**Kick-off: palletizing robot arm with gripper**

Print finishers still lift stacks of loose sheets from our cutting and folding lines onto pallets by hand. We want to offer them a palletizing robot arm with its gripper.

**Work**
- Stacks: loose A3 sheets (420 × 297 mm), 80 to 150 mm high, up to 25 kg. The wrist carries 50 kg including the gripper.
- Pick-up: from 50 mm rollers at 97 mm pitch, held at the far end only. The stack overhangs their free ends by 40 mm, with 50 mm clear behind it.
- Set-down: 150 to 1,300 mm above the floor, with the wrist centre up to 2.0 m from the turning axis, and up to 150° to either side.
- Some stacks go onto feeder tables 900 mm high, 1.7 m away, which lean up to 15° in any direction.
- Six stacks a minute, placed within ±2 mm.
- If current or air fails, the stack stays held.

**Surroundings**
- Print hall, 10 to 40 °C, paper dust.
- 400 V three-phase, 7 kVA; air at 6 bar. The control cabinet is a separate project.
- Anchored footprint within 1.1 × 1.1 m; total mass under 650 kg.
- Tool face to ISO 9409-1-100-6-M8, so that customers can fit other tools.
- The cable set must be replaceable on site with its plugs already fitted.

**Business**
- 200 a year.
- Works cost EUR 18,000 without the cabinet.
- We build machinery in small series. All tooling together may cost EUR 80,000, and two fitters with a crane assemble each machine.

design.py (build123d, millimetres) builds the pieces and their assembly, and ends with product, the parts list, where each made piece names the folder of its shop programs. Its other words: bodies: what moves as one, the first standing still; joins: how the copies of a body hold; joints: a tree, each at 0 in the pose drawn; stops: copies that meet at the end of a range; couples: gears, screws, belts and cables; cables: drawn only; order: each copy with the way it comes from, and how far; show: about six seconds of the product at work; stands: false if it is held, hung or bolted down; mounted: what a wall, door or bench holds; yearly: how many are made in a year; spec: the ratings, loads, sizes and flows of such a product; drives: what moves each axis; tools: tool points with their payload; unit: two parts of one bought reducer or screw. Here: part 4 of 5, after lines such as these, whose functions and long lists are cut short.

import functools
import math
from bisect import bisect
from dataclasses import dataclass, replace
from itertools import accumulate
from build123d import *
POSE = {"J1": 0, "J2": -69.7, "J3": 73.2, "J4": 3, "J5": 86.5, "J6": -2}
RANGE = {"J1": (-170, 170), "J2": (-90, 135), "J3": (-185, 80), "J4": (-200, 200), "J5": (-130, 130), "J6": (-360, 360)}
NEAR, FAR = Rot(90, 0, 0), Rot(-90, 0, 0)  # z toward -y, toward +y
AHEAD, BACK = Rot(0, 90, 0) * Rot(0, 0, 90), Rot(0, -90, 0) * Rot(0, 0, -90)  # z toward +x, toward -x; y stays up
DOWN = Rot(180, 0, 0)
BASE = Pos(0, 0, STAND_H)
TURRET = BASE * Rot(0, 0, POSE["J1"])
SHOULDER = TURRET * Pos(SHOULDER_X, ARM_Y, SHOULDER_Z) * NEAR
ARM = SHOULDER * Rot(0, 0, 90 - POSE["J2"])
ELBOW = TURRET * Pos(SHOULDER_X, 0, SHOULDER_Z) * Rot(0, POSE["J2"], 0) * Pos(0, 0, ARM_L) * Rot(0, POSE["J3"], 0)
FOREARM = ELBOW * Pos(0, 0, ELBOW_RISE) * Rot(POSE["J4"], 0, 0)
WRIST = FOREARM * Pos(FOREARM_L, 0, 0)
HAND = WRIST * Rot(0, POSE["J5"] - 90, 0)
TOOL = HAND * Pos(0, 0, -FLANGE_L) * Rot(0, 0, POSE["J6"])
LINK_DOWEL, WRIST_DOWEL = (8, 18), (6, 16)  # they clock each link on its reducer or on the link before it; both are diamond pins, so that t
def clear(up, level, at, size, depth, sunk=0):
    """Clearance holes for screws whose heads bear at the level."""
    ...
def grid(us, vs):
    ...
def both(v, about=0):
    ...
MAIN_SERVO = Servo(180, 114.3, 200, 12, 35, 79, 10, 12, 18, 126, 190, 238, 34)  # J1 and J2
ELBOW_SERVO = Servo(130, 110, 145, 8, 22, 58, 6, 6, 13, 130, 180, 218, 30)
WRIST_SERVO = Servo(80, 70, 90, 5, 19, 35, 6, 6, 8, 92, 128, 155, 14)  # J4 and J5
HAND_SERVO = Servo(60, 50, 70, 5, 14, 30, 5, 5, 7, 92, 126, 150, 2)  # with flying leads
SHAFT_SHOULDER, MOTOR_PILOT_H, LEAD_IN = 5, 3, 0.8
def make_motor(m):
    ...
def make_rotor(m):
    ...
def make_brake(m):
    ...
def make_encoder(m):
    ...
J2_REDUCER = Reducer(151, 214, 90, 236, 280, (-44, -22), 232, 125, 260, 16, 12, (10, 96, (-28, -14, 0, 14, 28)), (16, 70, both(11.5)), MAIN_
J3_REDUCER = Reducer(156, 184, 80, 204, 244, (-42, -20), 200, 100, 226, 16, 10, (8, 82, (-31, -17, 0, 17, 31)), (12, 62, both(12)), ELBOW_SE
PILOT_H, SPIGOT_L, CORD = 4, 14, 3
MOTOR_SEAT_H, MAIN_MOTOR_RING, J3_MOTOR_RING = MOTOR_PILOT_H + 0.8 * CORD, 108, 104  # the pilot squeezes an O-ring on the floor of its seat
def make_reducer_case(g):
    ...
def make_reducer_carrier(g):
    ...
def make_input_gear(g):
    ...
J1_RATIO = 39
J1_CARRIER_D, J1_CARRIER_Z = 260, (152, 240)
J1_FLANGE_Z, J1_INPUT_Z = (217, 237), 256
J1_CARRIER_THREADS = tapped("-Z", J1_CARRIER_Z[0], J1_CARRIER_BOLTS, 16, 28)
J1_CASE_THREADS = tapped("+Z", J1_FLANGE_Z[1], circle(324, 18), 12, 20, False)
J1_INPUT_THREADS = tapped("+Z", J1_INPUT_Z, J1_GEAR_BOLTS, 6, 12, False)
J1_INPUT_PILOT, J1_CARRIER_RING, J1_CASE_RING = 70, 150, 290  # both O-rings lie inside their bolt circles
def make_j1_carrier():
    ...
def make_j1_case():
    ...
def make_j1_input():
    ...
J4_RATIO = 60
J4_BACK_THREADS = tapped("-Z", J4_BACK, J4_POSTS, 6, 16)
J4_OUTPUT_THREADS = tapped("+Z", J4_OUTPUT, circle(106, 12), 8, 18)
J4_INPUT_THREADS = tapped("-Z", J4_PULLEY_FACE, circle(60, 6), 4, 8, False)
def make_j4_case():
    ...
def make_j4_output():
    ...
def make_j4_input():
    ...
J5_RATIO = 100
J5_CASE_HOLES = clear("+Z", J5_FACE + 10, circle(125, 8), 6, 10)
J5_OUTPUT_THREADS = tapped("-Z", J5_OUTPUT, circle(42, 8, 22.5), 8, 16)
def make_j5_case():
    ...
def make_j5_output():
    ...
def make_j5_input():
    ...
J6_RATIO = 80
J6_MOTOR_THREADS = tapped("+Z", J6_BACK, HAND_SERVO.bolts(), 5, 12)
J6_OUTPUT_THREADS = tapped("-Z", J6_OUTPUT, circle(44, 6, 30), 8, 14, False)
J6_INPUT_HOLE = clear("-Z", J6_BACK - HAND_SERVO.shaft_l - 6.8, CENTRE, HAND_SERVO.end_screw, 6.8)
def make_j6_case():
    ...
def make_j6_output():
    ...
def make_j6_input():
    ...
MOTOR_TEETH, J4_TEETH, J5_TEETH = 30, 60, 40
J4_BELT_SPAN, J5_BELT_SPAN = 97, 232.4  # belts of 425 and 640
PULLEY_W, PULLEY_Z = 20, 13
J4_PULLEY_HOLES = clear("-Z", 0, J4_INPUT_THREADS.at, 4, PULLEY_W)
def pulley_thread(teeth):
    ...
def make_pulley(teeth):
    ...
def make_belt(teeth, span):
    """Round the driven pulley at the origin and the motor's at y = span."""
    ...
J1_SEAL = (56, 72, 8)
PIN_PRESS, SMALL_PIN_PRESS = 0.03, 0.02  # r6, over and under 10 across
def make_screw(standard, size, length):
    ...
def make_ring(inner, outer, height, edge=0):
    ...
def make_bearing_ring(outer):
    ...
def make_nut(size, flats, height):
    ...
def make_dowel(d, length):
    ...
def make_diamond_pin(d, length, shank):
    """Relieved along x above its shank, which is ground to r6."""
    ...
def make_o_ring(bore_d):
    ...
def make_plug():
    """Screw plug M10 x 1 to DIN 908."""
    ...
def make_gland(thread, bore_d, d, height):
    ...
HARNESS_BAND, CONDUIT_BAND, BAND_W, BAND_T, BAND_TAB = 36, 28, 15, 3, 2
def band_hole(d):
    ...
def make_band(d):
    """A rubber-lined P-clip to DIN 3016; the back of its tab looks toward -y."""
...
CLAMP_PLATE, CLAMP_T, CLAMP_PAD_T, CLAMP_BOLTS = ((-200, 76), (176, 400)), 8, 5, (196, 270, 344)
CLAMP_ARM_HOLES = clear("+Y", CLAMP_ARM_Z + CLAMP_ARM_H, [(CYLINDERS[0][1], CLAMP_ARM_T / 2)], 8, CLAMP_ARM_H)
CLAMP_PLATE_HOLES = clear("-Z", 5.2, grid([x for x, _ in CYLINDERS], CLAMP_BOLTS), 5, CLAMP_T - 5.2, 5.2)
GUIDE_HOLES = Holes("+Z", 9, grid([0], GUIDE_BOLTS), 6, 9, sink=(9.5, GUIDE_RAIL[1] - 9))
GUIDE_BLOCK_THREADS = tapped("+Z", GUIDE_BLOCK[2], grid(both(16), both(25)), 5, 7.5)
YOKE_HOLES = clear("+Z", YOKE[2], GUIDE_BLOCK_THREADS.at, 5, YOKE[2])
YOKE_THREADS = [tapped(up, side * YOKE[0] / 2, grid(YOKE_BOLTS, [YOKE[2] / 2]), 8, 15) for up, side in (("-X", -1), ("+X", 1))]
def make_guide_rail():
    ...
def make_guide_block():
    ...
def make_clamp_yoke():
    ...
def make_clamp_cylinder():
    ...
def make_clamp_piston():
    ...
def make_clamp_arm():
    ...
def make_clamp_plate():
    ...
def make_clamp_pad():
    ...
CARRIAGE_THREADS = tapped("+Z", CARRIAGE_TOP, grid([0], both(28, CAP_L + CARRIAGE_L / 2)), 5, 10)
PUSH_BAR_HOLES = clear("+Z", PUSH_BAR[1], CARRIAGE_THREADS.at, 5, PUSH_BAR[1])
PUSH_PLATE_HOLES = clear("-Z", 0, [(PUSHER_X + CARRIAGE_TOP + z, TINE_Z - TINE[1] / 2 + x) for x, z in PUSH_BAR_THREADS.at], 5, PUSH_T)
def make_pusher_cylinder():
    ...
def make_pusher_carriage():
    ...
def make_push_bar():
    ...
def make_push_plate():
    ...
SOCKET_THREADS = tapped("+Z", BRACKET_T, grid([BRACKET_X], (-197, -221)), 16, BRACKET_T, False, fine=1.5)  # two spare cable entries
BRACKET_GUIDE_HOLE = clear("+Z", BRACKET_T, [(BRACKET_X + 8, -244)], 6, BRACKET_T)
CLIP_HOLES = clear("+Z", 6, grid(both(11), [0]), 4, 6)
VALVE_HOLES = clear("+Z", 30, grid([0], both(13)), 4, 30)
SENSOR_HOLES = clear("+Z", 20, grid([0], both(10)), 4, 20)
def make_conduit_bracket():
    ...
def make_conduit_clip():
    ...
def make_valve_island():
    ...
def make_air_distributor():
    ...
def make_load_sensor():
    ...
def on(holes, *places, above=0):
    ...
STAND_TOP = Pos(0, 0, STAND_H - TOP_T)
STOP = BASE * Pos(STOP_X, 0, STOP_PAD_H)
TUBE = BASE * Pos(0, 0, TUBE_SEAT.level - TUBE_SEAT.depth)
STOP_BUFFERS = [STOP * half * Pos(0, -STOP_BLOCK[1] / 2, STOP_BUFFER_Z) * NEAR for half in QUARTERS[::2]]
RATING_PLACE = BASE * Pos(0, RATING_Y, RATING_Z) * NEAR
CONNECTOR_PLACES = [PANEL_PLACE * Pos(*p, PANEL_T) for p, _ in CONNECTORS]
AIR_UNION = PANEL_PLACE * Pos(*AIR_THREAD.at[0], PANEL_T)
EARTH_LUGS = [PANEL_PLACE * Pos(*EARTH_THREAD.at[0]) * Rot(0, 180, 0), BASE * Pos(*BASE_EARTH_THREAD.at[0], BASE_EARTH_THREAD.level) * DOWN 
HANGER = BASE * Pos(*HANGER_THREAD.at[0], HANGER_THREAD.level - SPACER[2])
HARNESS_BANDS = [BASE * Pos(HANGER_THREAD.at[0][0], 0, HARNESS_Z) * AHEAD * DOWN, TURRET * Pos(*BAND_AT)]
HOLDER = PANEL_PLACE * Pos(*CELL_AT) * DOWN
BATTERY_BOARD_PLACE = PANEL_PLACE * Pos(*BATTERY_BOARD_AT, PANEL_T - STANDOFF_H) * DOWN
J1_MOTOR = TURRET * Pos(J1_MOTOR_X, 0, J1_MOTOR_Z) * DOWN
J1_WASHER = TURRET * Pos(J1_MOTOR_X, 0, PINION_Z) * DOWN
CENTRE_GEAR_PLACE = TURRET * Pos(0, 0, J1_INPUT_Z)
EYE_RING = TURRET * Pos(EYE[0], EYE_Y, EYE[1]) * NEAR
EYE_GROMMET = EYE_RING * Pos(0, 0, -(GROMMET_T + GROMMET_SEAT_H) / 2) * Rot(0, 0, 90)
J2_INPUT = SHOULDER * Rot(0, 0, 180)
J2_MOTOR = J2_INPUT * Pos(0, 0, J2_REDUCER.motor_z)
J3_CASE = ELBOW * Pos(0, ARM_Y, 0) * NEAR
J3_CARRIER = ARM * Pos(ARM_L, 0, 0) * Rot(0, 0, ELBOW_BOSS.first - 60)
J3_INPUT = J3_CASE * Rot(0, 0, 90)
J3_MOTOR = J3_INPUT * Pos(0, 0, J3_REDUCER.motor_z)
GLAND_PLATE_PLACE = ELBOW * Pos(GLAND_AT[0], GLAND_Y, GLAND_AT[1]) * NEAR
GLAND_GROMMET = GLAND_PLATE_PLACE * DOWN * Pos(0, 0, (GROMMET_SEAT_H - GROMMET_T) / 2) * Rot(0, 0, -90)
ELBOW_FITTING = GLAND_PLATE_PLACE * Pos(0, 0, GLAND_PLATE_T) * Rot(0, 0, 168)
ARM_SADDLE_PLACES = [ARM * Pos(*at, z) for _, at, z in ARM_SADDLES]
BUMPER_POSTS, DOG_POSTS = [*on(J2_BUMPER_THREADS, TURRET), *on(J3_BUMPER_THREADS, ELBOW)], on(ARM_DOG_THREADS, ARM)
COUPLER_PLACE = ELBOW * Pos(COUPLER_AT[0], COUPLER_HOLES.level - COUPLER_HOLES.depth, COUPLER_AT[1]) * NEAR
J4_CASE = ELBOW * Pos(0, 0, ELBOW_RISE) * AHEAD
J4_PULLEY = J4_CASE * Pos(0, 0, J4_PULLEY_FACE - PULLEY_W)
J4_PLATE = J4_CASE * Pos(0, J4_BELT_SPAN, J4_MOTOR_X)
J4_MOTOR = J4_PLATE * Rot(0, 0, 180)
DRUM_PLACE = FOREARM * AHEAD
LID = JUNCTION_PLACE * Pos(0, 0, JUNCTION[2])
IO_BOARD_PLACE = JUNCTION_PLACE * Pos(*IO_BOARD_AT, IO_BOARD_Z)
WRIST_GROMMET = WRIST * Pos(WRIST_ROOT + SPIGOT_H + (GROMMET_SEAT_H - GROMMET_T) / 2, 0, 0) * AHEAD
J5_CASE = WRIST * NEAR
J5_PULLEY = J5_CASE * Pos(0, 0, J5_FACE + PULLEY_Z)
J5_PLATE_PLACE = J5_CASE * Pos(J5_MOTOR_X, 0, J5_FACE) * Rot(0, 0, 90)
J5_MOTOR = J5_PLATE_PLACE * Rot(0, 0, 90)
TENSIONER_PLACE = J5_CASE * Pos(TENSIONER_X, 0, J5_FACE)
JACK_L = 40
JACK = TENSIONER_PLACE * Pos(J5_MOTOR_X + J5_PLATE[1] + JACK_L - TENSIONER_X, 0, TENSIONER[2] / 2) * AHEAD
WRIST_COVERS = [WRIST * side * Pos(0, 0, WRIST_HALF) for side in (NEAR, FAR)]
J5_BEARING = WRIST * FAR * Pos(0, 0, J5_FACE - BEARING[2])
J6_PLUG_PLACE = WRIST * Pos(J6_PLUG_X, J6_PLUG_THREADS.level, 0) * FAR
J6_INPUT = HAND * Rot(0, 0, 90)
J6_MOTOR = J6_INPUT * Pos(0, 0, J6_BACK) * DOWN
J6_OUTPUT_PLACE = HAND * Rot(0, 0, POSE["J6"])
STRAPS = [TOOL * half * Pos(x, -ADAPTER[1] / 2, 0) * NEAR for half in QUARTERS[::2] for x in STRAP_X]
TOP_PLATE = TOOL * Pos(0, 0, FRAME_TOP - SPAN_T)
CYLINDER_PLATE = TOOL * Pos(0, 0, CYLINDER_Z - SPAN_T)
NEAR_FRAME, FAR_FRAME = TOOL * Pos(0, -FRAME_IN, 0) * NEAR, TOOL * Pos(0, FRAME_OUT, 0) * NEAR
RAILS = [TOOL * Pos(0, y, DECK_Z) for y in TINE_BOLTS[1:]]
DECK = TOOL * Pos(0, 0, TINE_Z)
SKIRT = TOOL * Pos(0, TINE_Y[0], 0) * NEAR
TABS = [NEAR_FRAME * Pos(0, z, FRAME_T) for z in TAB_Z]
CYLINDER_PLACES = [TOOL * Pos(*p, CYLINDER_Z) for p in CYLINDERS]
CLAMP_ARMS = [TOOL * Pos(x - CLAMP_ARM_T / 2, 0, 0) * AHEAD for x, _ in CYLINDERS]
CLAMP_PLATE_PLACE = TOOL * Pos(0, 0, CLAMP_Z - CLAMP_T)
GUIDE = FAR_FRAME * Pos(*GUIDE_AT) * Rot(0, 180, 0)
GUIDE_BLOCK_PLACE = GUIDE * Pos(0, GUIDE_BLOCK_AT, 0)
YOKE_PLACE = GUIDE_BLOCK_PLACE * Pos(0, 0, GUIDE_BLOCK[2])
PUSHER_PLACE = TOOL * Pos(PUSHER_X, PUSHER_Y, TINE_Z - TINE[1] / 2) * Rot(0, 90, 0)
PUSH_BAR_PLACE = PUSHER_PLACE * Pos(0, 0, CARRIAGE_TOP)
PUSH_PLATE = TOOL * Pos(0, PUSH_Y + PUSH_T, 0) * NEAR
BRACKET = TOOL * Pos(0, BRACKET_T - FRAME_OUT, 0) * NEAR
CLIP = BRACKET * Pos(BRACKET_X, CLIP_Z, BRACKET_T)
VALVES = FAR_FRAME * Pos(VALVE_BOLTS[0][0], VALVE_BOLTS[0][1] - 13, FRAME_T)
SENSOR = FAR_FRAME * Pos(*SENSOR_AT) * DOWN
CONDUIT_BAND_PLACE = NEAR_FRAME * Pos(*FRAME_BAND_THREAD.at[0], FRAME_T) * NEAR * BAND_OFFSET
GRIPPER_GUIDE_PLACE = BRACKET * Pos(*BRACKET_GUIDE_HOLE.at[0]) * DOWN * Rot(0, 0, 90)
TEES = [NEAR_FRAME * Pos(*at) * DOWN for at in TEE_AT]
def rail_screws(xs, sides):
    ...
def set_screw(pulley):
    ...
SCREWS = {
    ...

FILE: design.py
    "J4 plate screw": ("ISO4762", 6, 20, "elbow", on(clear("-Z", 0, J4_SLOTS, 6, MOTOR_PLATE_T), J4_PLATE)),
    "J4 motor screw": ("ISO4762", 5, 16, "elbow", on(WRIST_SERVO.holes, J4_MOTOR)),
    "Draw screw": ("ISO4762", 4, 25, "elbow", on(DRAW_HOLES, ELBOW)),
    "Forearm connector screw": ("ISO7380", 4, 16, "elbow", on(COUPLER_HOLES, ELBOW)),
    "J4 pulley screw": ("ISO4762", 4, 28, "J4 input", on(J4_PULLEY_HOLES, J4_PULLEY)),
    "J4 set screw": ("ISO4026", 5, 8, "J4 rotor", set_screw(J4_MOTOR * Pos(0, 0, PULLEY_Z))),
    "Drum screw": ("ISO4762", 8, 35, "forearm", on(DRUM_HOLES, DRUM_PLACE, above=CLAMP_RING_T)),
    "Forearm screw": ("ISO4762", 10, 60, "forearm", on(ROOT_HOLES, FOREARM)),
    "Wrist screw": ("ISO4762", 8, 50, "forearm", on(NECK_HOLES, FOREARM)),
    "Junction box screw": ("ISO4762", 6, 12, "forearm", on(JUNCTION_HOLES, JUNCTION_PLACE)),
    "Lid screw": ("ISO4762", 4, 20, "forearm", on(LID_HOLES, LID)),
    "IO board screw": ("ISO4762", 3, 8, "forearm", on(IO_BOARD_HOLES, IO_BOARD_PLACE)),
    "J5 case screw": ("ISO4762", 6, 25, "forearm", on(J5_CASE_HOLES, J5_CASE)),
    "J5 plate screw": ("ISO4762", 6, 20, "forearm", on(clear("+Z", MOTOR_PLATE_T, J5_SLOTS, 6, MOTOR_PLATE_T), J5_PLATE_PLACE)),
    "J5 motor screw": ("ISO4762", 5, 16, "forearm", on(WRIST_SERVO.holes, J5_MOTOR)),
    "Tensioner screw": ("ISO4762", 5, 25, "forearm", on(TENSIONER_HOLES, TENSIONER_PLACE)),
    "Jack screw": ("ISO4017", 6, JACK_L, "forearm", [JACK]),
    "J6 connector screw": ("ISO4762", 4, 25, "forearm", on(J6_PLUG_HOLES, J6_PLUG_PLACE)),
    "Wrist cover screw": ("ISO4762", 5, 22, "forearm", on(WRIST_COVER_HOLES, *WRIST_COVERS)),
    "J5 motor set screw": ("ISO4026", 5, 8, "J5 rotor", set_screw(J5_MOTOR * Pos(0, 0, PULLEY_Z))),
    "J5 input set screw": ("ISO4026", 5, 8, "J5 input", set_screw(J5_PULLEY)),
    "J5 output screw": ("ISO4762", 8, 25, "hand", on(HAND_HOLES, HAND, above=CLAMP_RING_T)),
    "Trunnion screw": ("ISO4762", 5, 45, "hand", on(TRUNNION_HOLES, HAND * FAR)),
    "J6 motor screw": ("ISO4762", 5, 16, "hand", on(HAND_SERVO.holes, J6_MOTOR)),
    "Sleeve screw": ("ISO4762", 5, 45, "hand", on(SLEEVE_HOLES, HAND)),
    "J6 input screw": ("ISO4762", 5, 16, "J6 rotor", on(J6_INPUT_HOLE, J6_INPUT)),
    "Tool flange screw": ("ISO4762", 8, 16, "tool", on(FLANGE_HOLES, TOOL)),
    "Adapter screw": ("ISO4762", 8, 25, "tool", on(ADAPTER_HOLES, TOOL)),
    "Strap screw": ("ISO4762", 8, 22, "tool", on(STRAP_HOLES[0], *STRAPS)),
    "Strap lock screw": ("ISO4762", 10, 22, "tool", on(STRAP_HOLES[1], *STRAPS)),
    "Coupling screw": ("ISO4762", 8, 25, "tool", on(TOP_PLATE_HOLES, TOP_PLATE)),
    "Frame screw": ("ISO4762", 6, 25, "tool", [p for holes in edge_threads(TOP_BOLTS) for p in on(holes, TOP_PLATE, above=FRAME_T)]),
    "Rail long screw": ("ISO4762", 6, 45, "tool", rail_screws(SPAN_BOLTS, (-1, 1))),
    "Rail screw": ("ISO4762", 6, 30, "tool", rail_screws(FOOT_BOLTS, (-1, 1))),
    "Bracket screw": ("ISO4762", 6, 28, "tool", rail_screws(BRACKET_BOLTS, [-1])),
    "Fork screw": ("ISO4762", 6, 35, "tool", on(RAIL_HOLES, *RAILS)),
    "Deck screw": ("ISO7380", 6, 16, "tool", on(replace(DECK_HOLES[0], at=[*grid(TINE_X, TINE_BOLTS[:1]), *grid(TINE_X[:1], TINE_BOLTS[1:])]), DECK)),
    "Gusset screw": ("ISO7380", 5, 12, "tool", on(DECK_HOLES[1], DECK)),
    "Skirt screw": ("ISO7380", 5, 12, "tool", on(SKIRT_HOLES, SKIRT)),
    "Tab screw": ("ISO7380", 4, 10, "tool", on(TAB_HOLES, *TABS)),
    "Cylinder screw": ("ISO4762", 6, 16, "tool", on(CYLINDER_PLATE_HOLES, CYLINDER_PLATE)),
    "Pusher screw": ("ISO4762", 4, 35, "tool", on(PUSHER_HOLES, PUSHER_PLACE)),
    "Clip screw": ("ISO7380", 4, 12, "tool", on(CLIP_HOLES, CLIP)),
    "Conduit screw": ("ISO7380", 6, 10, "tool", on(band_hole(CONDUIT_BAND), CONDUIT_BAND_PLACE)),
    "Conduit guide screw": ("ISO7380", 6, 16, "tool", on(BRACKET_GUIDE_HOLE, BRACKET)),
    "Distributor screw": ("ISO7380", 4, 16, "tool", on(TEE_HOLES, NEAR_FRAME)),
    "Blanking screw": ("ISO7380", 6, 10, "tool", on(ADAPTER_SIDE_THREAD, TOOL)),
    "Guide screw": ("ISO4762", 5, 18, "tool", on(GUIDE_HOLES, GUIDE)),
    "Valve screw": ("ISO4762", 4, 40, "tool", on(VALVE_HOLES, VALVES)),
    "Sensor screw": ("ISO4762", 4, 30, "tool", on(SENSOR_HOLES, SENSOR)),
    "Clamp arm screw": ("ISO4762", 8, 22, "clamp", on(CLAMP_ARM_HOLES, *CLAMP_ARMS)),
    "Guide block screw": ("ISO4762", 5, 22, "clamp", on(YOKE_HOLES, YOKE_PLACE)),
    "Yoke screw": ("ISO4762", 8, 25, "clamp", [p for holes in YOKE_THREADS for p in on(holes, YOKE_PLACE, above=CLAMP_ARM_T)]),
    "Clamp plate screw": ("ISO4762", 5, 12, "clamp", on(CLAMP_PLATE_HOLES, CLAMP_PLATE_PLACE)),
    "Push bar screw": ("ISO4762", 5, 25, "pusher", on(PUSH_BAR_HOLES, PUSH_BAR_PLACE)),
    "Push plate screw": ("ISO4762", 5, 16, "pusher", on(PUSH_PLATE_HOLES, PUSH_PLATE)),
}


def at_each(places, piece):
    return [place * piece for place in places]


def screws(name):
    return at_each(SCREWS[name][4], make_screw(*SCREWS[name][:3]))


if __name__ == "__main__":
    main_motor, main_rotor, main_brake, main_encoder = (make(MAIN_SERVO) for make in (make_motor, make_rotor, make_brake, make_encoder))
    wrist_motor, wrist_rotor, wrist_brake, wrist_encoder = (make(WRIST_SERVO) for make in (make_motor, make_rotor, make_brake, make_encoder))
    bearings = [TURRET * Pos(0, 0, J1_BEARING_Z), J5_BEARING]
    sunk = 0.3 * CORD  # an O-ring's middle lies this far under its face
    under_pilot = Pos(0, 0, (MOTOR_PILOT_H + MOTOR_SEAT_H) / 2)
    link_dowels = [BASE * BASE_PIN.radial(), *(ARM * boss.dowel_hole.radial((boss.x, 0)) for boss in BOSSES), *(DRUM_PLACE * holes.radial() for holes in DRUM_PINS), WRIST * WRIST_PIN.radial(),
                   TOOL * replace(COUPLING_PIN_HOLES, at=COUPLING_DOWELS[1:]).radial(COUPLING_DOWELS[0])]
    assembly = Compound(children=[
        *at_each([q * Pos(FOOT_AT, FOOT_AT) for q in QUARTERS], make_foot_plate()),  # Foot plate
        *at_each([q * LEG_PLACE for q in QUARTERS], make_leg()),  # Leg
        *at_each([q * rail_place(LOWER_RAIL) for q in QUARTERS], make_rail(LOWER_RAIL)),  # Lower rail
        *at_each([q * rail_place(TOP_RAIL) for q in QUARTERS], make_rail(TOP_RAIL)),  # Top rail
        STAND_TOP * make_stand_top(),  # Stand top-1
        BASE * make_base(),  # Base-1
        BASE * Pos(*BASE_DOWELS[0], 4 - TOP_T) * make_dowel(12, 36),  # Base dowel-1
        BASE * Pos(*BASE_DOWELS[1], 4 - TOP_T) * make_diamond_pin(12, 36, TOP_T - 4),  # Diamond pin-1
        *at_each([p * Pos(0, 0, -LINK_DOWEL[1] / 2) for p in link_dowels], make_diamond_pin(*LINK_DOWEL, LINK_DOWEL[1] / 2)),  # Link dowel
        *at_each([p * Pos(0, 0, -WRIST_DOWEL[1] / 2) for p in (HAND * HAND_PIN.radial(), TOOL * FLANGE_PIN.radial())], make_diamond_pin(*WRIST_DOWEL, WRIST_DOWEL[1] / 2)),  # Wrist dowel
        *at_each(on(BASE_HOLES, BASE), make_ring(17, 30, 3)),  # Base washer
        RATING_PLACE * make_rating_plate(),  # Rating plate-1
        STOP * make_stop_block(),  # Stop block-1
        *at_each(STOP_BUFFERS, make_stop_buffer()),  # Stop buffer
        PANEL_PLACE * make_connector_panel(),  # Connector panel-1
        CONNECTOR_PLACES[0] * make_connector(POWER_SOCKET),  # Power connector-1
        CONNECTOR_PLACES[1] * make_connector(SIGNAL_SOCKET),  # Signal connector-1
        AIR_UNION * make_gland(AIR_THREAD.d, 6, 19, 16),  # Air union-1
        *at_each(EARTH_LUGS, make_earth_lug()),  # Earth lug
        *at_each(HARNESS_BANDS, make_band(HARNESS_BAND)),  # Harness band
        HOLDER * make_battery_holder(),  # Battery holder-1
        *at_each([HOLDER * Pos(0, 0, z) for z in (HOLDER_H - FOAM_T, 0)], make_battery_pad()),  # Battery pad
        *at_each([HOLDER * Pos(x, 0, HOLDER_H / 2) * NEAR for x in both(HOLDER_HALF / 2)], make_cell()),  # Backup cell
        *at_each([p * DOWN for p in on(STANDOFF_HOLES, PANEL_PLACE)], make_ring(3, STANDOFF_HOLES.d, STANDOFF_H)),  # Standoff
        BATTERY_BOARD_PLACE * make_battery_board(),  # Battery board-1
        TUBE * make_cable_tube(),  # Cable tube-1
        *at_each([TUBE * Pos(0, 0, TUBE_L), TUBE * DOWN], make_tube_bush()),  # Tube bush
        BASE * make_j1_carrier(),  # J1 carrier-1
        TURRET * make_j1_case(),  # J1 case-1
        TURRET * make_j1_input(),  # J1 input-1
        BASE * Pos(0, 0, J1_CARRIER_Z[0] + sunk) * make_o_ring(J1_CARRIER_RING),  # J1 carrier ring-1
        TURRET * Pos(0, 0, J1_FLANGE_Z[1] - sunk) * make_o_ring(J1_CASE_RING),  # J1 case ring-1
        CENTRE_GEAR_PLACE * make_centre_gear(),  # Centre gear-1
        *at_each(bearings, make_bearing_ring(outer=False)),  # Bearing inner ring
        *at_each(bearings, make_bearing_ring(outer=True)),  # Bearing outer ring
        TURRET * make_turret(),  # Turret-1
        TURRET * Pos(-STOP_X, 0, TURRET_LOW - STOP_PIN_OUT) * make_dowel(STOP_PIN[0] + PIN_PRESS, STOP_PIN[1]),  # J1 stop pin-1
        TURRET * Pos(0, 0, ROOF_BOSS_H - J1_SEAL[2]) * make_ring(*J1_SEAL),  # J1 lip seal-1
        TURRET * Pos(J1_MOTOR_X, 0, PINION_Z) * make_j1_pinion(),  # J1 pinion-1
        J1_WASHER * make_shaft_washer(),  # Shaft washer-1
        *at_each([J1_MOTOR, J2_MOTOR], main_motor),  # Main motor
        *at_each([J1_MOTOR, J2_MOTOR], main_rotor),  # Main rotor
        *at_each([J1_MOTOR, J2_MOTOR], main_brake),  # Main brake
        *at_each([J1_MOTOR, J2_MOTOR], main_encoder),  # Main encoder
        *at_each([J1_MOTOR * under_pilot, J2_MOTOR * under_pilot], make_o_ring(MAIN_MOTOR_RING)),  # Main motor ring

        *at_each([EYE_GROMMET, GLAND_GROMMET], make_harness_grommet()),  # Harness grommet
        EYE_RING * make_eye_ring(),  # Eye ring-1
        EYE_RING * Pos(0, 0, GLAND_PLATE_T) * make_gland(GLAND_THREAD, FITTING_BORE, FITTING_D, 20),  # Conduit fitting-1
        ELBOW_FITTING * make_elbow_fitting(),  # Elbow conduit fitting-1
        *at_each([*BUMPER_POSTS, *DOG_POSTS], make_stop_post()),  # Stop post
        *at_each([p * Pos(0, 0, POST_SEAT) for p in BUMPER_POSTS], make_stop_sleeve()),  # Stop sleeve
        *at_each([*on(J1_PLUG_THREAD, TURRET), *on(ARM_PLUG_THREADS, ARM), *on(ELBOW_PLUG_THREAD, ELBOW), *on(J1_VENT_THREAD, TURRET), *on(J2_VENT_THREAD, TURRET), *on(J3_VENT_THREAD, ELBOW), *on(J4_VENT_THREAD, ELBOW)], make_plug()),  # Grease plug
        SHOULDER * make_reducer_case(J2_REDUCER),  # J2 case-1
        ARM * make_reducer_carrier(J2_REDUCER),  # J2 carrier-1
        J2_INPUT * make_input_gear(J2_REDUCER),  # J2 input gear-1
        SHOULDER * Pos(0, 0, J2_REDUCER.flange_z[0] + sunk) * make_o_ring(J2_REDUCER.spigot + 2),  # J2 case ring-1
        ARM * Pos(0, 0, -sunk) * make_o_ring(J2_REDUCER.pilot + 10),  # J2 carrier ring-1
        ARM * make_lower_arm(),  # Lower arm-1
        ARM_SADDLE_PLACES[0] * make_saddle(ARM_CLAMP),  # Arm conduit clamp-1
        ARM_SADDLE_PLACES[1] * make_saddle(ARM_GUIDE),  # Arm conduit guide-1
        *at_each([ARM * p for p in SHOULDER_BOSS.plates], make_kidney_plate(SHOULDER_BOSS)),  # Shoulder kidney plate
        *at_each([ARM * p for p in ELBOW_BOSS.plates], make_kidney_plate(ELBOW_BOSS)),  # Elbow kidney plate
        J3_CASE * make_reducer_case(J3_REDUCER),  # J3 case-1
        J3_CARRIER * make_reducer_carrier(J3_REDUCER),  # J3 carrier-1
        J3_INPUT * make_input_gear(J3_REDUCER),  # J3 input gear-1
        J3_CASE * Pos(0, 0, J3_REDUCER.flange_z[0] + sunk) * make_o_ring(J3_REDUCER.spigot + 2),  # J3 case ring-1
        J3_CARRIER * Pos(0, 0, -sunk) * make_o_ring(J3_REDUCER.pilot + 10),  # J3 carrier ring-1
        J3_MOTOR * make_motor(ELBOW_SERVO),  # J3 motor-1
        J3_MOTOR * make_rotor(ELBOW_SERVO),  # J3 rotor-1
        J3_MOTOR * make_brake(ELBOW_SERVO),  # J3 brake-1
        J3_MOTOR * make_encoder(ELBOW_SERVO),  # J3 encoder-1
        J3_MOTOR * under_pilot * make_o_ring(J3_MOTOR_RING),  # J3 motor ring-1
        ELBOW * make_elbow_housing(),  # Elbow housing-1
        ELBOW * make_elbow_cover(),  # Elbow cover-1
        ELBOW * Pos(COVER_BACK - COVER_T, 0, VENT_Z) * BACK * make_vent_hood(),  # Vent hood-1
        ELBOW * Pos(COVER_BACK, 0, 0) * AHEAD * make_elbow_gasket(),  # Elbow gasket-1
        GLAND_PLATE_PLACE * make_gland_plate(),  # Gland plate-1
        *at_each(on(J3_GLAND_THREADS, ELBOW), make_gland(J3_GLAND_THREADS.d, 9, 40, 18)),  # Split cable gland
        *at_each(on(SOCKET_THREADS, BRACKET), make_gland(16, 9, 20, 18)),  # Cable gland
        on(BELT_PORT_THREAD, ELBOW)[0] * make_port_plug(),  # Belt port plug-1
        COUPLER_PLACE * make_forearm_connector(),  # Forearm connector-1
        J4_CASE * make_j4_case(),  # J4 case-1
        DRUM_PLACE * make_j4_output(),  # J4 output-1
        J4_CASE * make_j4_input(),  # J4 input-1
        J4_PULLEY * make_pulley(J4_TEETH),  # J4 pulley-1
        J4_PULLEY * make_belt(J4_TEETH, J4_BELT_SPAN),  # J4 belt-1
        J4_PLATE * make_j4_motor_plate(),  # J4 motor plate-1
        *at_each(on(J4_BACK_THREADS, J4_CASE), make_motor_post()),  # Motor post
        HANGER * make_spacer(),  # Spacer-1
        *at_each([J4_MOTOR, J5_MOTOR], wrist_motor),  # Wrist motor
        *at_each([J4_MOTOR, J5_MOTOR], wrist_rotor),  # Wrist rotor
        *at_each([J4_MOTOR, J5_MOTOR], wrist_brake),  # Wrist brake
        *at_each([J4_MOTOR, J5_MOTOR], wrist_encoder),  # Wrist encoder
        *at_each([p * Pos(0, 0, PULLEY_Z) for p in (J4_MOTOR, J5_MOTOR)], make_pulley(MOTOR_TEETH)),  # Motor pulley
        DRUM_PLACE * make_j4_drum(),  # J4 drum-1
        DRUM_PLACE * Pos(0, 0, DRUM_FLOOR) * make_clamp_ring(DRUM_RING, J4_OUTPUT_THREADS),  # Drum clamp ring-1
        FOREARM * make_forearm(),  # Forearm-1
        JUNCTION_PLACE * make_junction_box(),  # Junction box-1
        LID * make_junction_lid(),  # Junction lid-1
        IO_BOARD_PLACE * make_io_board(),  # IO board-1
        on(JUNCTION_GLAND_THREAD, JUNCTION_PLACE)[0] * make_gland(JUNCTION_GLAND_THREAD.d, 26, 40, 32),  # Box fitting-1
        WRIST * make_wrist_body(),  # Wrist body-1
        WRIST_GROMMET * make_wrist_grommet(),  # Wrist grommet-1
        *at_each(WRIST_COVERS, make_wrist_cover()),  # Wrist cover
        J5_CASE * make_j5_case(),  # J5 case-1
        HAND * NEAR * make_j5_output(),  # J5 output-1
        J5_CASE * make_j5_input(),  # J5 input-1
        J5_PULLEY * make_pulley(J5_TEETH),  # J5 pulley-1
        J5_PULLEY * Rot(0, 0, 90) * make_belt(J5_TEETH, J5_BELT_SPAN),  # J5 belt-1
        J5_PLATE_PLACE * make_j5_motor_plate(),  # J5 motor plate-1
        TENSIONER_PLACE * make_tensioner(),  # Tensioner-1
        on(TENSIONER_THREAD, TENSIONER_PLACE)[0] * make_nut(6, 10, 5.2),  # Jack nut-1
        HAND * FAR * make_j5_trunnion(),  # J5 trunnion-1
        HAND * FAR * Pos(0, 0, HUB_Y) * make_trunnion_spacer(),  # Trunnion spacer-1
        HAND * make_j6_housing(),  # J6 housing-1
        HAND * FAR * Pos(0, 0, HAND_HOLES.level) * make_clamp_ring(HAND_RING, J5_OUTPUT_THREADS),  # J5 clamp ring-1
        J6_PLUG_PLACE * make_j6_connector(),  # J6 connector-1
        HAND * make_j6_case(),  # J6 case-1
        J6_OUTPUT_PLACE * make_j6_output(),  # J6 output-1
        J6_INPUT * make_j6_input(),  # J6 wave generator-1
        J6_MOTOR * make_motor(HAND_SERVO),  # J6 motor-1
        J6_MOTOR * make_rotor(HAND_SERVO),  # J6 rotor-1
        J6_MOTOR * make_brake(HAND_SERVO),  # J6 brake-1
        J6_MOTOR * make_encoder(HAND_SERVO),  # J6 encoder-1
        HAND * make_j6_sleeve(),  # J6 sleeve-1
        TOOL * make_tool_flange(),  # Tool flange-1
        *at_each([TOOL * Pos(*FLANGE_DOWEL[0], -9), TOOL * Pos(*COUPLING_DOWELS[0], -ADAPTER_T - 9)], make_dowel(8, 18)),  # Gripper dowel
        TOOL * make_gripper_adapter(),  # Gripper adapter-1
        TOOL * make_coupling_block(),  # Coupling block-1
        *at_each(STRAPS, make_strap()),  # Strap
        TOP_PLATE * make_top_plate(),  # Top plate-1
        CYLINDER_PLATE * make_cylinder_plate(),  # Cylinder plate-1
        NEAR_FRAME * make_near_frame(),  # Near frame-1
        FAR_FRAME * make_far_frame(),  # Far frame-1
        *at_each(TABS, make_side_tab()),  # Side tab
        *at_each(RAILS, make_deck_rail()),  # Deck rail
        DECK * make_deck(),  # Deck-1
        *at_each([DECK * Pos(x, 0, 0) for x in TINE_X], make_tine()),  # Tine
        SKIRT * make_deck_skirt(),  # Deck skirt-1
        *at_each([TOOL * Pos(x - GUSSET_T / 2, 0, DECK_Z) * AHEAD for x in GUSSET_X], make_gusset()),  # Gusset
        *at_each(CYLINDER_PLACES, make_clamp_cylinder()),  # Clamp cylinder
        *at_each(CYLINDER_PLACES, make_clamp_piston()),  # Clamp piston
        GUIDE * make_guide_rail(),  # Guide rail-1
        GUIDE_BLOCK_PLACE * make_guide_block(),  # Guide block-1
        YOKE_PLACE * make_clamp_yoke(),  # Clamp yoke-1
        *at_each(CLAMP_ARMS, make_clamp_arm()),  # Clamp arm
        CLAMP_PLATE_PLACE * make_clamp_plate(),  # Clamp plate-1
        CLAMP_PLATE_PLACE * Pos(0, 0, -CLAMP_PAD_T) * make_clamp_pad(),  # Clamp pad-1
        PUSHER_PLACE * make_pusher_cylinder(),  # Pusher cylinder-1
        PUSHER_PLACE * make_pusher_carriage(),  # Pusher carriage-1
        PUSH_BAR_PLACE * make_push_bar(),  # Push bar-1
        PUSH_PLATE * make_push_plate(),  # Push plate-1
        BRACKET * make_conduit_bracket(),  # Conduit bracket-1
        CLIP * make_conduit_clip(),  # Conduit clip-1
        CONDUIT_BAND_PLACE * make_band(CONDUIT_BAND),  # Conduit band-1
        GRIPPER_GUIDE_PLACE * make_saddle(GRIPPER_GUIDE),  # Gripper conduit guide-1
        *at_each(TEES, make_air_distributor()),  # Air distributor
        VALVES * make_valve_island(),  # Valve island-1
        SENSOR * make_load_sensor(),  # Load sensor-1
        *screws("Base bolt"),  # Base bolt
        *screws("J1 carrier screw"),  # J1 carrier screw
        *screws("Stop block screw"),  # Stop block screw
        *screws("Stop buffer screw"),  # Stop buffer screw
        *screws("Rating plate screw"),  # Rating plate screw
        *screws("Panel screw"),  # Panel screw
        *screws("Connector screw"),  # Connector screw
        *screws("Holder screw"),  # Holder screw
        *screws("Battery board screw"),  # Battery board screw
        *screws("Earth screw"),  # Earth screw
        *screws("Hanger screw"),  # Hanger screw
        *screws("Centre gear screw"),  # Centre gear screw
        *screws("Pinion screw"),  # Pinion screw
        *screws("J1 case screw"),  # J1 case screw
        *screws("J1 motor screw"),  # J1 motor screw
        *screws("J2 stop screw"),  # J2 stop screw
        *screws("Band screw"),  # Band screw
        *screws("Eye ring screw"),  # Eye ring screw
        *screws("J2 case screw"),  # J2 case screw
        *screws("J2 motor screw"),  # J2 motor screw
        *screws("J2 input screw"),  # J2 input screw
        *screws("J2 outer screw"),  # J2 outer screw
        *screws("J2 inner screw"),  # J2 inner screw
        *screws("J3 outer screw"),  # J3 outer screw
        *screws("J3 inner screw"),  # J3 inner screw
        *screws("Arm stop screw"),  # Arm stop screw
        *screws("Saddle screw"),  # Saddle screw
        *screws("Arm earth screw"),  # Arm earth screw
        *screws("J3 case screw"),  # J3 case screw
        *screws("J3 motor screw"),  # J3 motor screw
        *screws("J3 stop screw"),  # J3 stop screw
        *screws("J3 input screw"),  # J3 input screw
        *screws("Gland plate screw"),  # Gland plate screw
        *screws("Elbow cover screw"),  # Elbow cover screw
        *screws("Vent screw"),  # Vent screw
        *screws("J4 case screw"),  # J4 case screw
        *screws("J4 plate screw"),  # J4 plate screw
        *screws("J4 motor screw"),  # J4 motor screw
        *screws("Draw screw"),  # Draw screw
        *screws("Forearm connector screw"),  # Forearm connector screw
        *screws("J4 pulley screw"),  # J4 pulley screw
        *screws("J4 set screw"),  # J4 set screw
        *screws("Drum screw"),  # Drum screw
        *screws("Forearm screw"),  # Forearm screw
        *screws("Wrist screw"),  # Wrist screw
        *screws("Junction box screw"),  # Junction box screw
        *screws("Lid screw"),  # Lid screw
        *screws("IO board screw"),  # IO board screw
        *screws("J5 case screw"),  # J5 case screw
        *screws("J5 plate screw"),  # J5 plate screw
        *screws("J5 motor screw"),  # J5 motor screw
        *screws("Tensioner screw"),  # Tensioner screw
        *screws("Jack screw"),  # Jack screw
        *screws("J6 connector screw"),  # J6 connector screw
        *screws("Wrist cover screw"),  # Wrist cover screw
        *screws("J5 motor set screw"),  # J5 motor set screw
        *screws("J5 input set screw"),  # J5 input set screw
        *screws("J5 output screw"),  # J5 output screw
        *screws("Trunnion screw"),  # Trunnion screw
        *screws("J6 motor screw"),  # J6 motor screw
        *screws("Sleeve screw"),  # Sleeve screw
        *screws("J6 input screw"),  # J6 input screw
        *screws("Tool flange screw"),  # Tool flange screw
        *screws("Adapter screw"),  # Adapter screw
        *screws("Strap screw"),  # Strap screw
        *screws("Strap lock screw"),  # Strap lock screw
        *screws("Coupling screw"),  # Coupling screw
        *screws("Frame screw"),  # Frame screw
        *screws("Rail long screw"),  # Rail long screw
        *screws("Rail screw"),  # Rail screw
        *screws("Bracket screw"),  # Bracket screw
        *screws("Fork screw"),  # Fork screw
        *screws("Deck screw"),  # Deck screw
        *screws("Gusset screw"),  # Gusset screw
        *screws("Skirt screw"),  # Skirt screw
        *screws("Tab screw"),  # Tab screw
        *screws("Cylinder screw"),  # Cylinder screw
        *screws("Pusher screw"),  # Pusher screw
        *screws("Clip screw"),  # Clip screw
        *screws("Conduit screw"),  # Conduit screw
        *screws("Conduit guide screw"),  # Conduit guide screw
        *screws("Distributor screw"),  # Distributor screw
        *screws("Blanking screw"),  # Blanking screw
        *screws("Guide screw"),  # Guide screw
        *screws("Valve screw"),  # Valve screw
        *screws("Sensor screw"),  # Sensor screw
        *screws("Clamp arm screw"),  # Clamp arm screw
        *screws("Guide block screw"),  # Guide block screw
        *screws("Yoke screw"),  # Yoke screw
        *screws("Clamp plate screw"),  # Clamp plate screw
        *screws("Push bar screw"),  # Push bar screw
        *screws("Push plate screw"),  # Push plate screw
    ])


# ---------------------------------------------------------------- Product
WHITE, BLACK, BRIGHT, DARK, YELLOW = "#dedcda paint", "black paint", "bright steel", "blackened steel", "#d6c22c plastic"
IRON, CAST_AL, STEEL, S355, AL, GEAR_STEEL = "ductile iron", "aluminium A356", "mild steel S235", "structural steel S355", "aluminium 6061-T6", "case-hardening steel 16MnCr5"
MADE = {
    "Foot plate": (STEEL, WHITE), "Leg": (STEEL, WHITE), "Lower rail": (STEEL, WHITE), "Top rail": (STEEL, WHITE), "Stand top": (STEEL, WHITE),
    "Base": (IRON, WHITE), "Rating plate": ("aluminium 5052-H32", "aluminium"), "Stop block": ("steel C45", WHITE), "Stop buffer": ("TPU", YELLOW),
    "Connector panel": (STEEL, WHITE), "Battery holder": ("PA12", "grey plastic"), "Battery pad": ("foam", "black foam"), "Battery board": ("FR4", "green"),
    "Cable tube": ("steel C45", BRIGHT), "Centre gear": (GEAR_STEEL, BRIGHT), "J1 pinion": (GEAR_STEEL, BRIGHT), "Shaft washer": (STEEL, DARK),
    "Turret": (IRON, WHITE), "Eye ring": (AL, WHITE), "Lower arm": (IRON, WHITE), "Shoulder kidney plate": (S355, DARK), "Elbow kidney plate": (S355, DARK),
    "Elbow housing": (CAST_AL, WHITE), "Elbow cover": ("aluminium 5052-H32", WHITE), "Elbow gasket": ("foam", "black foam"), "Gland plate": (AL, WHITE),
    "J4 motor plate": (STEEL, "zinc steel"), "Spacer": ("free-cutting steel 11SMnPb30", "zinc steel"), "J4 drum": (CAST_AL, WHITE), "Forearm": (CAST_AL, WHITE), "IO board": ("FR4", "green"),
    "Wrist body": (CAST_AL, WHITE), "Wrist cover": (CAST_AL, WHITE), "J5 motor plate": (STEEL, "zinc steel"), "Tensioner": (STEEL, "zinc steel"), "J5 trunnion": ("steel C45", BRIGHT),
    "J6 housing": (CAST_AL, "#2c2c36 paint"), "J6 sleeve": (AL, "#2c2c36 anodised aluminium"), "Tool flange": ("steel C45", DARK),
    "Gripper adapter": (AL, "aluminium"), "Coupling block": (AL, "#1c1c20 anodised aluminium"), "Strap": (STEEL, DARK), "Top plate": (AL, WHITE), "Cylinder plate": (AL, WHITE),
    "Near frame": (AL, WHITE), "Far frame": (AL, WHITE), "Side tab": ("stainless steel 304", "stainless steel"), "Deck rail": (AL, WHITE), "Deck": (AL, WHITE), "Tine": (AL, "aluminium"),
    "Deck skirt": (AL, WHITE), "Gusset": (AL, WHITE), "Clamp arm": (AL, "aluminium"), "Clamp plate": (AL, "aluminium"), "Clamp pad": ("foam", "black foam"),
    "Push bar": (AL, "aluminium"), "Push plate": (AL, "aluminium"), "Conduit bracket": (AL, WHITE), "Clamp yoke": (AL, "aluminium"),
    "Stop post": ("steel C45", "zinc steel"), "Stop sleeve": ("TPU", "white plastic"), "Harness grommet": ("rubber NBR", "black rubber"), "Wrist grommet": ("rubber NBR", "black rubber"),
    "Tube bush": ("PA6", "white plastic"), "Drum clamp ring": (S355, DARK), "J5 clamp ring": (S355, DARK), "Trunnion spacer": ("steel C45", BRIGHT),
}
BRIGHT_SCREWS = ("Base bolt", "Rating", "Eye", "Gland", "Elbow cover", "Wrist cover", "Strap lock", "Frame", "Rail", "Deck", "Skirt", "Tab", "Fork", "Stop", "J2 stop", "J3 stop", "Panel", "Lid", "Clip", "Earth", "Arm earth", "Conduit", "Distributor", "Blanking")


def threads(*patterns):
    return [{"male": False, "d": h.d, "pitch": h.pitch, "from": list(a), "to": list(b)} for h in patterns for a, b in zip(h.points(), h.points(-h.depth))]


def stud(d, pitch, length):
    return [{"male": True, "d": d, "pitch": pitch, "from": [0, 0, 0], "to": [0, 0, -length]}]


def bought(name, finish, grams, *patterns, material="steel", **more):
    return {"bought": name, "finish": finish, "material": material, "grams": grams, **({"threads": threads(*patterns)} if patterns else {}), **more}


def servo(piece, name, m, grams):
    return {f"{piece} motor": bought(name, BLACK, round(0.56 * grams)), f"{piece} rotor": bought(name, BRIGHT, round(0.24 * grams), m.end_thread),
            f"{piece} brake": bought(name, "dark grey paint", round(0.17 * grams)), f"{piece} encoder": bought(name, BLACK, round(0.03 * grams))}


REDUCER_TORQUE = {"J1": (1960, 4900), "J2": (3130, 7840), "J3": (1600, 4000), "J4": (370, 925), "J5": (281, 433), "J6": (130, 204)}  # N m, lasting and for speeding up
J1_UNIT = f"hollow cycloidal reducer {J1_RATIO}:1, {REDUCER_TORQUE['J1'][0]} N m, with angular-contact main bearings"
J2_UNIT = f"cycloidal reducer {J2_REDUCER.ratio}:1, {REDUCER_TORQUE['J2'][0]} N m, with angular-contact main bearings"
J3_UNIT = f"cycloidal reducer {J3_REDUCER.ratio}:1, {REDUCER_TORQUE['J3'][0]} N m, with angular-contact main bearings"
J4_UNIT = f"hollow-shaft cycloidal reducer {J4_RATIO}:1, {REDUCER_TORQUE['J4'][0]} N m, sealed, with angular-contact main bearings"
J5_UNIT = f"strain wave reducer {J5_RATIO}:1, {REDUCER_TORQUE['J5'][0]} N m, sealed, with crossed-roller bearing"
J6_UNIT = f"strain wave reducer {J6_RATIO}:1, {REDUCER_TORQUE['J6'][0]} N m, sealed, with crossed-roller bearing for a tilting moment of 310 N m, 620 in an emergency stop"
CLAMP_UNIT, PUSHER_UNIT = f"compact pneumatic cylinder ISO 21287 {CYLINDER_BORE} x {CLAMP_STROKE} with reed switches", f"guided rodless pneumatic cylinder 20 x {PUSH_STROKE} with reed switches"
BEARING_UNIT, BOX_UNIT = "ball bearing 6816-2RS 80 x 100 x 10", "ABS enclosure IP65 276 x 190 x 130"
BOUGHT = {
    **servo("Main", "AC servo motor 400 V 4.4 kW 28.4 N m, to 3000 rpm, 24 V brake, absolute encoder, shaft seal", MAIN_SERVO, 22000),
    **servo("J3", "AC servo motor 400 V 2.5 kW 12 N m, to 5000 rpm, 24 V brake, absolute encoder, shaft seal", ELBOW_SERVO, 12500),
    **servo("Wrist", "AC servo motor 400 V 1 kW 3.2 N m, to 6000 rpm, 24 V brake, absolute encoder", WRIST_SERVO, 3600),
    **servo("J6", "AC servo motor 400 V 600 W 1.91 N m, to 6000 rpm, 24 V brake, absolute encoder, shaft seal, flying leads", HAND_SERVO, 2000),
    "J1 carrier": bought(J1_UNIT, BRIGHT, 31000, J1_CARRIER_THREADS), "J1 case": bought(J1_UNIT, BRIGHT, 15000, J1_CASE_THREADS), "J1 input": bought(J1_UNIT, BRIGHT, 1700, J1_INPUT_THREADS),
    "J2 case": bought(J2_UNIT, DARK, 13500), "J2 carrier": bought(J2_UNIT, BRIGHT, 24000, *J2_REDUCER.threads), "J2 input gear": bought(J2_UNIT, BRIGHT, 1300),
    "J3 case": bought(J3_UNIT, DARK, 8300), "J3 carrier": bought(J3_UNIT, BRIGHT, 13200, *J3_REDUCER.threads), "J3 input gear": bought(J3_UNIT, BRIGHT, 650),
    "J4 case": bought(J4_UNIT, DARK, 5200, J4_BACK_THREADS), "J4 output": bought(J4_UNIT, BRIGHT, 3900, J4_OUTPUT_THREADS), "J4 input": bought(J4_UNIT, BRIGHT, 400, J4_INPUT_THREADS),
    "J5 case": bought(J5_UNIT, DARK, 2100), "J5 output": bought(J5_UNIT, BRIGHT, 950, J5_OUTPUT_THREADS), "J5 input": bought(J5_UNIT, BRIGHT, 150),
    "J6 case": bought(J6_UNIT, DARK, 2500, J6_MOTOR_THREADS), "J6 output": bought(J6_UNIT, BRIGHT, 490, J6_OUTPUT_THREADS), "J6 wave generator": bought(J6_UNIT, BRIGHT, 110),
    "Motor pulley": bought(f"timing pulley HTD {MOTOR_TEETH}-5M-15, bore 19", "aluminium", 70, pulley_thread(MOTOR_TEETH), material="aluminium"),
    "J4 pulley": bought(f"timing pulley HTD {J4_TEETH}-5M-15, bore 46", "aluminium", 270, material="aluminium"),
    "J5 pulley": bought(f"timing pulley HTD {J5_TEETH}-5M-15, bore 19", "aluminium", 140, pulley_thread(J5_TEETH), material="aluminium"),
    "J4 belt": bought("timing belt HTD 425-5M-15", "black rubber", 25, material="rubber"), "J5 belt": bought("timing belt HTD 640-5M-15", "black rubber", 38, material="rubber"),
    "Bearing inner ring": bought(BEARING_UNIT, BRIGHT, 60), "Bearing outer ring": bought(BEARING_UNIT, BRIGHT, 90),
    "J1 lip seal": bought("radial shaft seal 56 x 72 x 8 NBR", "black rubber", 22, material="rubber NBR"),
    **{name: {"bought": f"ORING {d}x{CORD}"} for name, d in (("J1 carrier ring", J1_CARRIER_RING), ("J1 case ring", J1_CASE_RING), ("J2 case ring", J2_REDUCER.spigot + 2), ("J2 carrier ring", J2_REDUCER.pilot + 10),
                                                            ("J3 case ring", J3_REDUCER.spigot + 2), ("J3 carrier ring", J3_REDUCER.pilot + 10), ("Main motor ring", MAIN_MOTOR_RING), ("J3 motor ring", J3_MOTOR_RING))},
    "Base dowel": {"bought": "ISO2338 12x36"}, "Gripper dowel": {"bought": "ISO2338 8x18"}, "Base washer": {"bought": "ISO7089 M16"}, "Jack nut": {"bought": "ISO4032 M6"}, "Standoff": {"bought": f"STANDOFF M3x{STANDOFF_H}"},
    "Link dowel": bought("hardened and ground diamond dowel pin {} x {}".format(*LINK_DOWEL), BRIGHT, 6), "Wrist dowel": bought("hardened and ground diamond dowel pin {} x {}".format(*WRIST_DOWEL), BRIGHT, 3),
    "Diamond pin": bought("hardened and ground diamond dowel pin 12 x 36", BRIGHT, 26), "J1 stop pin": bought("hardened and ground dowel pin {} r6 x {}".format(*STOP_PIN), DARK, 190),
    "Motor post": bought(f"hexagon standoff M6 x {MOTOR_POST_L}, male-female", "zinc steel", 23, threads=[*threads(MOTOR_POST_THREAD), *stud(6, 1, MOTOR_POST_STUD)]),
    "Power connector": bought("heavy-duty modular connector 16B, bulkhead housing, 500 V, 9 x 40 A and 24 x 10 A with earth", "grey paint", 260, material="aluminium"),
    "Signal connector": bought("heavy-duty modular connector 6B, bulkhead housing, 50 V, 50 x 4 A", "grey paint", 160, material="aluminium"),
    "Forearm connector": bought("keyed modular connector with its plugs, 500 V, 12 x 10 A and 24 x 4 A", "black plastic", 90, COUPLER_THREADS, material="PA6"),
    "Vent hood": bought("enclosure vent hood 160 x 60 with filter mat, IP54", "white plastic", 110, VENT_THREADS, material="ABS"),
    "J6 connector": bought("keyed modular connector with its plugs, 500 V, 6 x 10 A and 8 x 4 A", "black plastic", 45, material="PA6"),
    "Air union": bought("push-in bulkhead union for 6 mm hose, M14 x 1", "nickel", 22, material="brass", threads=stud(AIR_THREAD.d, 1, 6)),
    "Earth lug": bought("ring terminal M5 for 4 mm2", "tin", 2, material="copper"),
    "Harness band": bought(f"rubber-lined P-clip DIN 3016 {HARNESS_BAND} x {BAND_W}", "black rubber", 30), "Conduit band": bought(f"rubber-lined P-clip DIN 3016 {CONDUIT_BAND} x {BAND_W}", "black rubber", 22),

    "Guide rail": bought(f"profile rail size 20, {GUIDE_L} long", BRIGHT, 440), "Guide block": bought("long ball carriage for profile rail size 20, 350 N m", BRIGHT, 390, GUIDE_BLOCK_THREADS),
    "Backup cell": bought("lithium thionyl chloride primary cell ER14505 3.6 V with lead and plug", "blue plastic", 19),
    "Conduit fitting": bought("conduit fitting NW29 M36 x 1.5", "black plastic", 45, material="PA6", threads=stud(GLAND_THREAD, 1.5, 6)),
    "Elbow conduit fitting": bought("swivelling split 90 degree conduit fitting NW29 M36 x 1.5", "black plastic", 60, material="PA6", threads=stud(GLAND_THREAD, 1.5, 6)),
    "Arm conduit clamp": bought("two-part conduit clamp NW29 with threaded inserts", "black plastic", 22, ARM_CLAMP.threads, material="PA6"),
    "Arm conduit guide": bought("two-part sliding conduit holder NW29 with threaded inserts", "black plastic", 22, ARM_GUIDE.threads, material="PA6"),
    "Gripper conduit guide": bought("two-part sliding conduit holder NW23 with threaded insert", "black plastic", 15, GRIPPER_GUIDE.threads, material="PA6"),
    "Split cable gland": bought("split cable gland M32 x 1.5", "black plastic", 28, material="PA6", threads=stud(32, 1.5, 6)),
    "Belt port plug": bought("blanking plug M32 x 1.5", "black plastic", 10, material="PA6", threads=stud(32, 1.5, 8)),
    "Air distributor": bought("three-way distributor block for 4 mm hose", "aluminium", 30, TEE_THREADS, material="aluminium"),
    "Box fitting": bought("conduit fitting NW23 M32 x 1.5", "white plastic", 30, material="PA6", threads=stud(32, 1.5, 6)),
    "Cable gland": bought("cable gland M16 x 1.5", "black plastic", 8, material="PA6", threads=stud(16, 1.5, 6)),
    "Grease plug": bought("screw plug DIN 908 M10 x 1 with captive sealing ring", "zinc steel", 6, threads=stud(10, 1, 8)),
    "Junction box": bought(BOX_UNIT, "#dcd6d2 plastic", 540, LID_THREADS, IO_BOARD_THREADS, JUNCTION_GLAND_THREAD, material="ABS"), "Junction lid": bought(BOX_UNIT, "#dcd6d2 plastic", 330, material="ABS"),
    "Clamp cylinder": bought(CLAMP_UNIT, "aluminium", 480, CYLINDER_THREADS, material="aluminium"), "Clamp piston": bought(CLAMP_UNIT, BRIGHT, 150, ROD_THREAD),
    "Pusher cylinder": bought(PUSHER_UNIT, "dark grey paint", 700, material="aluminium"), "Pusher carriage": bought(PUSHER_UNIT, "dark grey paint", 170, CARRIAGE_THREADS, material="aluminium"),
    "Valve island": bought("manifold with two spring-return 5/2 solenoid valves 24 V 1 W, throttled silencers, inlet check valve and pressure switch", "grey plastic", 210, material="aluminium"),
    "Load sensor": bought("photoelectric sensor 24 V 0.5 W", "black plastic", 20, material="ABS"), "Conduit clip": bought("cable tie mount 36 x 18", YELLOW, 5, material="PA6"),
}
BODIES = {
    "base": ["Base-1"],
    "turret": ["Turret-1", "J1 case-1", "J1 case ring-1", "Bearing outer ring-1", "J1 lip seal-1", "Main motor-1", "Main brake-1", "Main encoder-1", "Main motor-2", "Main brake-2", "Main encoder-2",
               "Eye ring-1", "Conduit fitting-1", "Grease plug-1", "Grease plug-5", "Grease plug-6", "J2 case-1", "J2 case ring-1", "Harness band-2", "Harness grommet-1", "J1 stop pin-1",
               *(f"{name}-{k}" for name in ("Main motor ring", "Stop post", "Stop sleeve") for k in (1, 2))],
    "J1 centre": ["J1 input-1", "Centre gear-1", "Bearing inner ring-1"],
    "J1 rotor": ["Main rotor-1", "J1 pinion-1", "Shaft washer-1"],
    "J2 rotor": ["Main rotor-2", "J2 input gear-1"],
    "lower arm": ["Lower arm-1", "J2 carrier-1", "J2 carrier ring-1", "J3 carrier-1", "J3 carrier ring-1", "Grease plug-2", "Grease plug-3", *(f"{end} kidney plate-{k}" for end in ("Shoulder", "Elbow") for k in (1, 2, 3)),
                  "Stop post-5", "Stop post-6", "Link dowel-2", "Link dowel-3", "Arm conduit clamp-1", "Arm conduit guide-1", "Earth lug-3"],
    "elbow": ["Elbow housing-1", "J3 case-1", "J3 case ring-1", "J3 motor-1", "J3 brake-1", "J3 encoder-1", "Elbow cover-1", "Elbow gasket-1", "Vent hood-1", "Gland plate-1", "Elbow conduit fitting-1", "Split cable gland-1", "Split cable gland-2",
              *(f"Stop {part}-{k}" for part in ("post", "sleeve") for k in (3, 4)), "Belt port plug-1", "Forearm connector-1", "J3 motor ring-1", "Harness grommet-2", "Grease plug-4", "Grease plug-7", "Grease plug-8",
              "J4 case-1", "J4 belt-1", "J4 motor plate-1", *(f"Motor post-{k}" for k in (1, 2, 3, 4)), "Wrist motor-1", "Wrist brake-1", "Wrist encoder-1"],
    "J3 rotor": ["J3 rotor-1", "J3 input gear-1"],
    "J4 input": ["J4 input-1", "J4 pulley-1"],
    "J4 rotor": ["Wrist rotor-1", "Motor pulley-1"],
    "forearm": ["Forearm-1", "J4 drum-1", "J4 output-1", "Junction box-1", "Junction lid-1", "IO board-1", "Box fitting-1", "Wrist body-1", "Wrist cover-1", "Wrist cover-2", "J5 case-1", "J5 belt-1",
                "J5 motor plate-1", "Tensioner-1", "Jack nut-1", "Wrist motor-2", "Wrist brake-2", "Wrist encoder-2", "Bearing outer ring-2", "Wrist grommet-1",
                "Drum clamp ring-1", "J6 connector-1", "Link dowel-4", "Link dowel-5", "Link dowel-6"],
    "J5 input": ["J5 input-1", "J5 pulley-1"],
    "J5 rotor": ["Wrist rotor-2", "Motor pulley-2"],
    "hand": ["J6 housing-1", "J5 output-1", "J5 trunnion-1", "Trunnion spacer-1", "Bearing inner ring-2", "J6 case-1", "J6 motor-1", "J6 brake-1", "J6 encoder-1", "J6 sleeve-1", "J5 clamp ring-1", "Wrist dowel-1"],
    "J6 rotor": ["J6 rotor-1", "J6 wave generator-1"],
    "tool": ["Tool flange-1", "J6 output-1", "Gripper adapter-1", "Coupling block-1", "Top plate-1", "Cylinder plate-1", "Near frame-1", "Far frame-1", "Deck-1", "Deck skirt-1", "Pusher cylinder-1", "Conduit bracket-1",
             "Conduit clip-1", "Valve island-1", "Load sensor-1", "Cable gland-1", "Cable gland-2", "Guide rail-1", "Conduit band-1", "Gripper conduit guide-1", "Wrist dowel-2", "Link dowel-7",
             *(f"{name}-{k + 1}" for name, count in (("Gripper dowel", 2), ("Strap", 4), ("Side tab", 2), ("Deck rail", 2), ("Tine", 5), ("Gusset", 3), ("Clamp cylinder", 2), ("Air distributor", 2)) for k in range(count))],
    "clamp": ["Clamp piston-1", "Clamp piston-2", "Clamp arm-1", "Clamp arm-2", "Clamp plate-1", "Clamp pad-1", "Guide block-1", "Clamp yoke-1"],
    "pusher": ["Pusher carriage-1", "Push bar-1", "Push plate-1"],
}


def copies(name, count=0):
    return [f"{name}-{k + 1}" for k in range(count or len(SCREWS[name][4]))]


def spot(place, point=(0, 0, 0)):
    return [round(v, 4) for v in (place * Pos(*point)).position]


def way(place, direction=(0, 0, 1)):
    return [round(v, 7) for v in ((place * Pos(*direction)).position - place.position).normalized()]


def hinge(name, parent, child, place, point=(0, 0, 0), axis=(0, 0, 1)):
    limits = {"range": [round(end - POSE[name], 1) for end in RANGE[name]]} if name in RANGE else {}
    return {"name": name, "type": "hinge", "on": parent, "moves": child, "at": spot(place, point), "axis": way(place, axis), **limits}


def drive(joint, motor, rotor, torque, ratio, speed):
    """What the motor gives through gearing of 85%, and 2.5 times that at its peak, or what the reducer bears if that is less."""
    rated, peak = (min(round(times * torque * ratio * 0.85), most) for times, most in zip((1, 2.5), REDUCER_TORQUE[joint]))
    return {"joint": joint, "by": [motor, rotor], "rated": rated, "peak": peak, "speed": speed, "brake": True}


# ---------------------------------------------------------------- Order of assembly
def put(names, place, direction=(0, 0, 1), travel=300):
    return {"put": [names] if isinstance(names, str) else names, "from": way(place, direction), "travel": travel}


def thread_in(name, place, *moves):
    """Moves are listed from the piece's place outward."""
    return {"put": [name], "path": [[round(v, 4) for v in (place * Pos(*move)).position - place.position] for move in moves]}


def drive_in(*names, only=None):
    """A step for each set of screws that go in the same way."""
    steps = {}
    for name in names:
        for k, (copy, place) in enumerate(zip(copies(name), SCREWS[name][4])):
            if only is None or k in only:
                steps.setdefault((name, *(round(v, 3) + 0 for v in way(place))), put([], place, travel=SCREWS[name][2] + 160))["put"].append(copy)
    return list(steps.values())


def group(name, first, *steps):
    return {"group": name, "steps": [{"put": [first] if isinstance(first, str) else first}, *steps]}


def motor_unit(piece, k=1):
    return [f"{piece} {part}-{k}" for part in ("motor", "rotor", "brake", "encoder")]


def bearing_unit(k):
    return [f"Bearing {ring} ring-{k}" for ring in ("inner", "outer")]


UP, UNDER, FRONT, BEHIND, LEFT, RIGHT = (0, 0, 1), (0, 0, -1), (0, -1, 0), (0, 1, 0), (-1, 0, 0), (1, 0, 0)
ORDER = [
    {"put": ["Stand top-1"]},
    put(copies("Leg", 4), BASE, UNDER, 600),
    put(copies("Top rail", 4), BASE, UNDER, 600),
    put(copies("Lower rail", 4), BASE, UNDER, 200),
    put(copies("Foot plate", 4), BASE, UNDER, 50),
    put(["Base dowel-1", "Diamond pin-1"], BASE, UP, 50),
    group("J1 reducer", ["J1 carrier-1", "J1 case-1", "J1 input-1"], put("J1 carrier ring-1", BASE, UNDER), put("J1 case ring-1", BASE), put("Centre gear-1", BASE), *drive_in("Centre gear screw"), put(bearing_unit(1), BASE)),
    group("rear panel", "Connector panel-1", put(copies("Standoff", 4), PANEL_PLACE), put(["Power connector-1", "Signal connector-1", "Air union-1"], PANEL_PLACE), *drive_in("Connector screw"),
          put("Earth lug-1", HOLDER), *drive_in("Earth screw", only=[0]),
          put("Battery board-1", HOLDER), *drive_in("Battery board screw"), put("Battery pad-2", HOLDER), put("Backup cell-1", HOLDER), put("Backup cell-2", HOLDER),
          group("cell strap", "Battery holder-1", put("Battery pad-1", HOLDER, UNDER)), put("@cell strap", HOLDER), *drive_in("Holder screw")),
    group("cable tube", "Cable tube-1", put("Tube bush-1", BASE), put("Tube bush-2", BASE, UNDER)),
    group("base", "Base-1", put("@cable tube", BASE), put("Link dowel-1", BASE), put("@J1 reducer", BASE), *drive_in("J1 carrier screw"), put(["Spacer-1", "Earth lug-2"], BASE, UNDER), *drive_in("Earth screw", only=[1]),
          put("Harness band-1", BASE, UNDER), *drive_in("Hanger screw"), put("Stop block-1", BASE), *drive_in("Stop block screw"),
          *(put(f"Stop buffer-{k + 1}", p) for k, p in enumerate(STOP_BUFFERS)), *drive_in("Stop buffer screw"), put("Rating plate-1", RATING_PLACE), *drive_in("Rating plate screw")),
    put("@base", BASE, UP, 100), put(copies("Base washer", 8), BASE), *drive_in("Base bolt"),
    group("turret", "Turret-1", put("J1 stop pin-1", TURRET, UNDER), put("Grease plug-1", TURRET, FRONT), put(["Grease plug-5", "Grease plug-6"], TURRET, BEHIND),
          put(copies("Stop post", 2), SHOULDER), *drive_in("J2 stop screw"), put(copies("Stop sleeve", 2), SHOULDER),
          put("Harness grommet-1", EYE_RING), put("Eye ring-1", EYE_RING), *drive_in("Eye ring screw"), put("Conduit fitting-1", EYE_RING)),
